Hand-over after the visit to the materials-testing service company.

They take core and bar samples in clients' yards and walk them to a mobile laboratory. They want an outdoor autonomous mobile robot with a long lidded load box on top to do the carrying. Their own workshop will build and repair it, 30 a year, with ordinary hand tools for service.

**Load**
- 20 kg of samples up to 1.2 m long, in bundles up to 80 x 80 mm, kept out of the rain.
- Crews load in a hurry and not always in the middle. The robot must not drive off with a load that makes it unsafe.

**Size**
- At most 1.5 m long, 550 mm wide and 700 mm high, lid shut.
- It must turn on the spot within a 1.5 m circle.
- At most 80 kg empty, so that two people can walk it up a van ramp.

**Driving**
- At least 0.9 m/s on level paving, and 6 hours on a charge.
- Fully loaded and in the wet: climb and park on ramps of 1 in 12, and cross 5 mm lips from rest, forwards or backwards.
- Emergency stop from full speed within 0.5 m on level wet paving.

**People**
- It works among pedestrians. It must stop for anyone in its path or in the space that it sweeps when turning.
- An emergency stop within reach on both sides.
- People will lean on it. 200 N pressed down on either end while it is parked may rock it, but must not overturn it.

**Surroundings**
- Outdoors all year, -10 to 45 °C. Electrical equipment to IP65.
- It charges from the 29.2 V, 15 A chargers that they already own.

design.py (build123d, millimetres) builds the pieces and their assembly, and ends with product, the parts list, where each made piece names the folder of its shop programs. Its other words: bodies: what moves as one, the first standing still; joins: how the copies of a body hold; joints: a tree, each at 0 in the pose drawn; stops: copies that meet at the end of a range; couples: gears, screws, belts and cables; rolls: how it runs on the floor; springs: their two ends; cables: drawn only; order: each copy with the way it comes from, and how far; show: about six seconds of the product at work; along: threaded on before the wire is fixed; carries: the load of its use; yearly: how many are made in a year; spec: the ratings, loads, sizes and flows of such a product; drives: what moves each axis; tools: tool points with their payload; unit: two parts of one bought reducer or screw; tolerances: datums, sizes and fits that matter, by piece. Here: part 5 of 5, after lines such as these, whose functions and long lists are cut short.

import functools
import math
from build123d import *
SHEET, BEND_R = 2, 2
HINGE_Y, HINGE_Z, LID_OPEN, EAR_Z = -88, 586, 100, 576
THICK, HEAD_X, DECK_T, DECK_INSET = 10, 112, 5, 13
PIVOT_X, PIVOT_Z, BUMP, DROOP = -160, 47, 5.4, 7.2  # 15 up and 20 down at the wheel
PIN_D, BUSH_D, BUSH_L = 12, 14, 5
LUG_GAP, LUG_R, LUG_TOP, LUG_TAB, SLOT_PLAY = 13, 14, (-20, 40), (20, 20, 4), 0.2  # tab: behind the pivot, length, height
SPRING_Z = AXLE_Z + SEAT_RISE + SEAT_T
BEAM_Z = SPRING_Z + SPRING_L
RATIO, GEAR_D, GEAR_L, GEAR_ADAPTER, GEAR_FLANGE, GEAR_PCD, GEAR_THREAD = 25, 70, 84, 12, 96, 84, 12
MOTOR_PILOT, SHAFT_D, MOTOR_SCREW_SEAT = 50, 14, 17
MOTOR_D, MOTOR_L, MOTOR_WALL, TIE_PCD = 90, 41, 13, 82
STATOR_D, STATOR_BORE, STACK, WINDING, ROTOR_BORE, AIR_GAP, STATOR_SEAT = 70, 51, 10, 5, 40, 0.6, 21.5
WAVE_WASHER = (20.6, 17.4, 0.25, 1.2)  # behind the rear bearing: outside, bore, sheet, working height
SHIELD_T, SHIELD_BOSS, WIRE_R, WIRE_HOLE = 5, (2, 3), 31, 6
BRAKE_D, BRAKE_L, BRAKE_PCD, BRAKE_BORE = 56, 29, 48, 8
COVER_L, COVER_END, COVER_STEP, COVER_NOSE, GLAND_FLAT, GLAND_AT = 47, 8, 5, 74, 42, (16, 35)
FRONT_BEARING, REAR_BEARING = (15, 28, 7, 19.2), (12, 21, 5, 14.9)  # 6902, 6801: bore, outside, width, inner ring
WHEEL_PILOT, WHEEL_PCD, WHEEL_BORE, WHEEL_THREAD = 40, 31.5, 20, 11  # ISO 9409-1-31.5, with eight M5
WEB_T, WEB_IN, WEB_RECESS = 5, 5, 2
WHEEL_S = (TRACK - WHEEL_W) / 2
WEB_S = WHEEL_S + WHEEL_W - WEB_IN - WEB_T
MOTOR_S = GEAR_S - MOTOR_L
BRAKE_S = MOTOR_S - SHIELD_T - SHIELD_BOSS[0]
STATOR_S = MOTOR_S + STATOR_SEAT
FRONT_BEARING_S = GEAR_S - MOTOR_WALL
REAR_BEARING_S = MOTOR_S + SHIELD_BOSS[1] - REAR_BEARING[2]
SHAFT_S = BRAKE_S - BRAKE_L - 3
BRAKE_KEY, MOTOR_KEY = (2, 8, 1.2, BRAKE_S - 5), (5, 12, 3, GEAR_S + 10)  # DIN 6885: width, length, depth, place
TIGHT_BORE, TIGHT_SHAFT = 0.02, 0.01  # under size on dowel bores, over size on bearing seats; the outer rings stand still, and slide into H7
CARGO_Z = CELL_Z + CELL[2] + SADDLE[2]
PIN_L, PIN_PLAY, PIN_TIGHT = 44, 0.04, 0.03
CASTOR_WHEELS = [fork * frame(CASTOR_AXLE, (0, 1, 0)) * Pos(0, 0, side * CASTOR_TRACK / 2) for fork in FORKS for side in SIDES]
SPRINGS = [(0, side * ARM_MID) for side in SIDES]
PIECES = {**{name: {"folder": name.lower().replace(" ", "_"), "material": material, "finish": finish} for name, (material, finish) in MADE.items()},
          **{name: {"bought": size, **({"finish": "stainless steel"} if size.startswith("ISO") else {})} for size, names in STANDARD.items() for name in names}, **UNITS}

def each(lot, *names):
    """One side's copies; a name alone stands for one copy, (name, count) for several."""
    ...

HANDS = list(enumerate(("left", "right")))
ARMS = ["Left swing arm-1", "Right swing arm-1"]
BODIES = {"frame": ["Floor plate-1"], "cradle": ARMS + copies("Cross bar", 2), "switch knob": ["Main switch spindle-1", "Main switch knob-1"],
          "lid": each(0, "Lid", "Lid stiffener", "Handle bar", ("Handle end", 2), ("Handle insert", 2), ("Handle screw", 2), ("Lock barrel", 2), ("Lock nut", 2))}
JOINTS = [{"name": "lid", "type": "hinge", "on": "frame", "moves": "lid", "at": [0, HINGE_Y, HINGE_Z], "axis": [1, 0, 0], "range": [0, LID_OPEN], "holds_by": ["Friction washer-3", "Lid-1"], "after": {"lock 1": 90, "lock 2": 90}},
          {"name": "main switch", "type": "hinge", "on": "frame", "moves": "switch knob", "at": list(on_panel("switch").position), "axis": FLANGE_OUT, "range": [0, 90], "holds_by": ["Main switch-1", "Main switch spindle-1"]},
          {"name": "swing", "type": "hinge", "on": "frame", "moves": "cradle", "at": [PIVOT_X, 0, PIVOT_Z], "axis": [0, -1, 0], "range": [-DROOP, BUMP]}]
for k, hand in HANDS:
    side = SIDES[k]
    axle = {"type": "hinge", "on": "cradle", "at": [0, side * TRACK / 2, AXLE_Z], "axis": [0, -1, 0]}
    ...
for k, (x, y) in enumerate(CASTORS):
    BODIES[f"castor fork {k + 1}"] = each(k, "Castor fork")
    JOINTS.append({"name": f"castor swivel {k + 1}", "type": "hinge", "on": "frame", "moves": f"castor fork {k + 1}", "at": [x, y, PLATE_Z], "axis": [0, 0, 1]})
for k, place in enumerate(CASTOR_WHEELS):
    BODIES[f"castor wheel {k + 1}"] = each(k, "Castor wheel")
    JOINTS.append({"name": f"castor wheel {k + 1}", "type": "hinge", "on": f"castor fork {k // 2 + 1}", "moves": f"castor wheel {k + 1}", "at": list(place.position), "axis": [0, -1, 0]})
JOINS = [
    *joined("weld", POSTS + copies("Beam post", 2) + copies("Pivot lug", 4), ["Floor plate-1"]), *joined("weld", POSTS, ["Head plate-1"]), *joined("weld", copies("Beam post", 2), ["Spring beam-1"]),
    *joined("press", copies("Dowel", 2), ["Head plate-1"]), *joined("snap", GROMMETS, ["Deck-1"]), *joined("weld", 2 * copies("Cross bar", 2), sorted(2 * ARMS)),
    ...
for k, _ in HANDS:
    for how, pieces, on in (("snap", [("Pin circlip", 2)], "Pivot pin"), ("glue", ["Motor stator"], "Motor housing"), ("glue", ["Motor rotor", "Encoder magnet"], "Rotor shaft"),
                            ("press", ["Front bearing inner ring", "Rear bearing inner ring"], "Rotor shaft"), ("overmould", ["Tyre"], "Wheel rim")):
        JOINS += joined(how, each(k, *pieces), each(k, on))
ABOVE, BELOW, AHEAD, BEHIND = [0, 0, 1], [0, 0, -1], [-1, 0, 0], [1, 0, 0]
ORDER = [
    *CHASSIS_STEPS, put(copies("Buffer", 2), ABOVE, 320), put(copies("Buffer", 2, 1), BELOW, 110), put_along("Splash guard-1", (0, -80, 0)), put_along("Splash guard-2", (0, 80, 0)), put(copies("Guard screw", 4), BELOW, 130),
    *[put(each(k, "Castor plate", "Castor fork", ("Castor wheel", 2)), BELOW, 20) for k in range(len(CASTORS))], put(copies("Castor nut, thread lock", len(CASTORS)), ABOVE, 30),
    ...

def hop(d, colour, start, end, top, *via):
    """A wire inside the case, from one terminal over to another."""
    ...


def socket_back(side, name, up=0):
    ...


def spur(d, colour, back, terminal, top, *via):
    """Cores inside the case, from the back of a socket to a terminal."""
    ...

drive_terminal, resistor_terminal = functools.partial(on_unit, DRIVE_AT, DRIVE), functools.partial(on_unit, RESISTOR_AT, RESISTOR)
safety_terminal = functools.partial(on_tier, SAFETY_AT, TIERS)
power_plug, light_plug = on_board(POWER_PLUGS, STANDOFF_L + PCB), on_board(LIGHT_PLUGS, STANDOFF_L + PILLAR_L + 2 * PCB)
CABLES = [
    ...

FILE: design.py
    hop(3.5, "purple", drive_terminal(20, 24), safety_terminal(-16, -1), 85), hop(3, "purple", safety_terminal(28, -1), light_plug["drive bus"], 73),
    *[spur(d, colour, socket_back(*socket), terminal, top) for d, colour, socket, terminal, top in (
        (5, "orange", (-1, "motor", -3), drive_terminal(-10, -24), 40), (5, "orange", (1, "motor", -3), drive_terminal(26, -24), 45),
        (2.5, "white", (-1, "motor", 4), safety_terminal(-5, -1), 70), (2.5, "white", (1, "motor", 4), safety_terminal(5, -1), 81),
        (3.5, "green", (-1, "encoder"), drive_terminal(-10, 0), 51), (3.5, "green", (1, "encoder"), drive_terminal(26, 0), 62),
        (2.5, "grey", (-1, "rear light"), light_plug["rear left light"], 54), (2.5, "grey", (1, "rear light"), light_plug["rear right light"], 48),
        (2.5, "grey", (-1, "front light"), light_plug["front left light"], 49), (2.5, "grey", (1, "front light"), light_plug["front right light"], 49),
        (3, "yellow", (-1, "stop"), safety_terminal(-28, 2), 90), (3, "yellow", (1, "stop"), safety_terminal(28, 2), 92),
        (2.5, "grey", (-1, "front sonar"), safety_terminal(-40, -2), 86), (2.5, "grey", (-1, "rear sonar"), safety_terminal(-40, 2), 86),
        (2.5, "grey", (-1, "load cells"), safety_terminal(-16, -2), 92), (2.5, "yellow", (1, "contact strip"), safety_terminal(16, -2), 92),
        (2, "red", (1, "panel", -3), light_plug["sounder"], 73))],
    spur(2.5, "yellow", socket_back(1, "charge"), safety_terminal(40, -2), 81, (105, 11)), spur(2.5, "blue", socket_back(1, "panel", 2), safety_terminal(40, 2), 81, (96, 63)),
]

# Fits: (diameter as drawn, z, band).
SEAT = "h5"  # on the bearing seats of the shafts, drawn 0.01 over size, this comes to k5 within a micron
ARM_FITS = [(GEAR_D, THICK / 2, "H7")]
FITS = {
    "Motor housing": [(FRONT_BEARING[1], FRONT_BEARING_S + 3 - MOTOR_S, "H7"), (STATOR_D + 0.05, STATOR_SEAT / 2, "H7"), (MOTOR_PILOT - 0.03, MOTOR_L + 1, "h7")],
    "End shield": [(REAR_BEARING[1], REAR_BEARING_S + 3 - BRAKE_S, "H7"), (STATOR_D, SHIELD_BOSS[0] + SHIELD_T + 1, "h7"), (STATOR_D, 1, "h7")],
    "Motor cover": [(STATOR_D + 0.05, COVER_L - 5, "H8")],
    "Rotor shaft": [*[(bearing[0] + TIGHT_SHAFT, s + 3 - SHAFT_S, SEAT) for bearing, s in ((FRONT_BEARING, FRONT_BEARING_S), (REAR_BEARING, REAR_BEARING_S))],
                    (SHAFT_D, MOTOR_KEY[3] - SHAFT_S, "h7"), (BRAKE_BORE, BRAKE_KEY[3] - SHAFT_S, "h7"), (ROTOR_BORE - 0.03, STATOR_S - STACK / 2 - SHAFT_S, "h7")],
    "Wheel rim": [(WHEEL_PILOT, WEB_S - WEB_RECESS / 2 - WHEEL_S, "H8")],
    "Left swing arm": ARM_FITS, "Right swing arm": ARM_FITS, "Pivot lug": [(PIN_D, THICK / 2, "H7")],
    "Pivot pin": [(PIN_D - PIN_PLAY, 0, "h7"), (PIN_D + PIN_TIGHT, LUG_GAP, "js7")],
}
# Lengths that set end play, held to 0.05: the face that seats, and the face measured from it, as (radius, z).
LENGTHS = {
    "Motor housing": ((MOTOR_D / 2 - 3, 0), (FRONT_BEARING[1] / 2 - 1, FRONT_BEARING_S + FRONT_BEARING[2] - MOTOR_S)),
    "End shield": ((MOTOR_D / 2 - 3, SHIELD_BOSS[0] + SHIELD_T), (REAR_BEARING[1] / 2 - 1, REAR_BEARING_S - WAVE_WASHER[3] - BRAKE_S)),
    "Rotor shaft": ((FRONT_BEARING[0] / 2 + 0.8, FRONT_BEARING_S - SHAFT_S), (REAR_BEARING[0] / 2 + 0.6, REAR_BEARING_S + REAR_BEARING[2] - SHAFT_S)),
}
TOLERANCES = {name: {"general": "ISO 2768-mK", "features": [{"at": [0, -d / 2, z], "size": size, "ra": 0.8 if size == SEAT else 1.6} for d, z, size in FITS.get(name, [])]} for name in {**FITS, **LENGTHS}}
for name, (seat, face) in LENGTHS.items():
    TOLERANCES[name]["datums"] = [[0, -seat[0], seat[1]]]
    TOLERANCES[name]["features"].append({"at": [0, -face[0], face[1]], "place": 0.05})

product = {
    "name": "Outdoor autonomous mobile robot",
    "yearly": 30,
    "pieces": PIECES,
    "bodies": BODIES,
    "joins": JOINS,
    "joints": JOINTS,
    "stops": [{"joint": "lid", "at": LID_OPEN, "between": ["Lid-1", "Stay screw, thread lock-1"]},
              *[{"joint": "swing", "at": at, "between": [ARMS[0], buffer]} for at, buffer in ((-DROOP, "Buffer-1"), (BUMP, "Buffer-3"))]],
    "couples": [{"follows": f"{hand} rotor", "drive": f"{hand} wheel", "ratio": RATIO, "between": each(k, "Gearbox input", "Gearbox output"), "unit": True} for k, hand in HANDS],
    "springs": [{"copy": f"Suspension spring-{k + 1}", "from": ["cradle", [*SPRINGS[k], SPRING_Z]], "to": ["frame", [*SPRINGS[k], BEAM_Z]]} for k, _ in HANDS],
    "drives": [{"joint": f"{hand} wheel", "by": each(k, "Motor stator", "Motor rotor"), "rated": 16, "peak": 40, "speed": 720, "brake": True} for k, hand in HANDS],
    "rolls": {"along": AHEAD, "wheels": [[f"{hand} wheel", f"Tyre-{k + 1}"] for k, hand in HANDS] + [[f"castor wheel {k + 1}", f"Castor wheel-{k + 1}"] for k in range(len(CASTOR_WHEELS))]},
    "tools": [{"on": "Cargo floor-1", "at": [0, 0, CARGO_Z + SHEET], "payload_kg": 20}],  # it travels only with the load's centre within 150 of the axle
    "carries": [{"on": ["Cargo floor-1"], "newtons": 200}],
    "tolerances": TOLERANCES,
    "cables": CABLES,
    "order": ORDER,
    "show": [{"light": True, "seconds": 0.2}, {"move": {"roll": 80, "castor swivel 2": 180}, "seconds": 0.4}, {"move": {"roll": 420}, "seconds": 0.8},
             {"move": {"lock 1": 90, "lock 2": 90}, "seconds": 0.4}, {"move": {"lid": LID_OPEN}, "seconds": 1.2},
             {"move": {"lid": 0}, "seconds": 1}, {"move": {"lock 1": 0, "lock 2": 0}, "seconds": 0.4},
             {"move": {"roll": 340, "castor swivel 1": 180, "castor swivel 2": 0}, "seconds": 0.5}, {"move": {"roll": 0}, "seconds": 1.8}],
    "spec": {"grams": 68000,
             "ip": 65,  # of the case, the motors and the bought units under the covers; the base is open below and the box only sheds rain
             "volts": 25.6, "watts": 114, "run_hours": 6, "use": "outdoor, vehicle", "celsius": [-10, 45]},
}
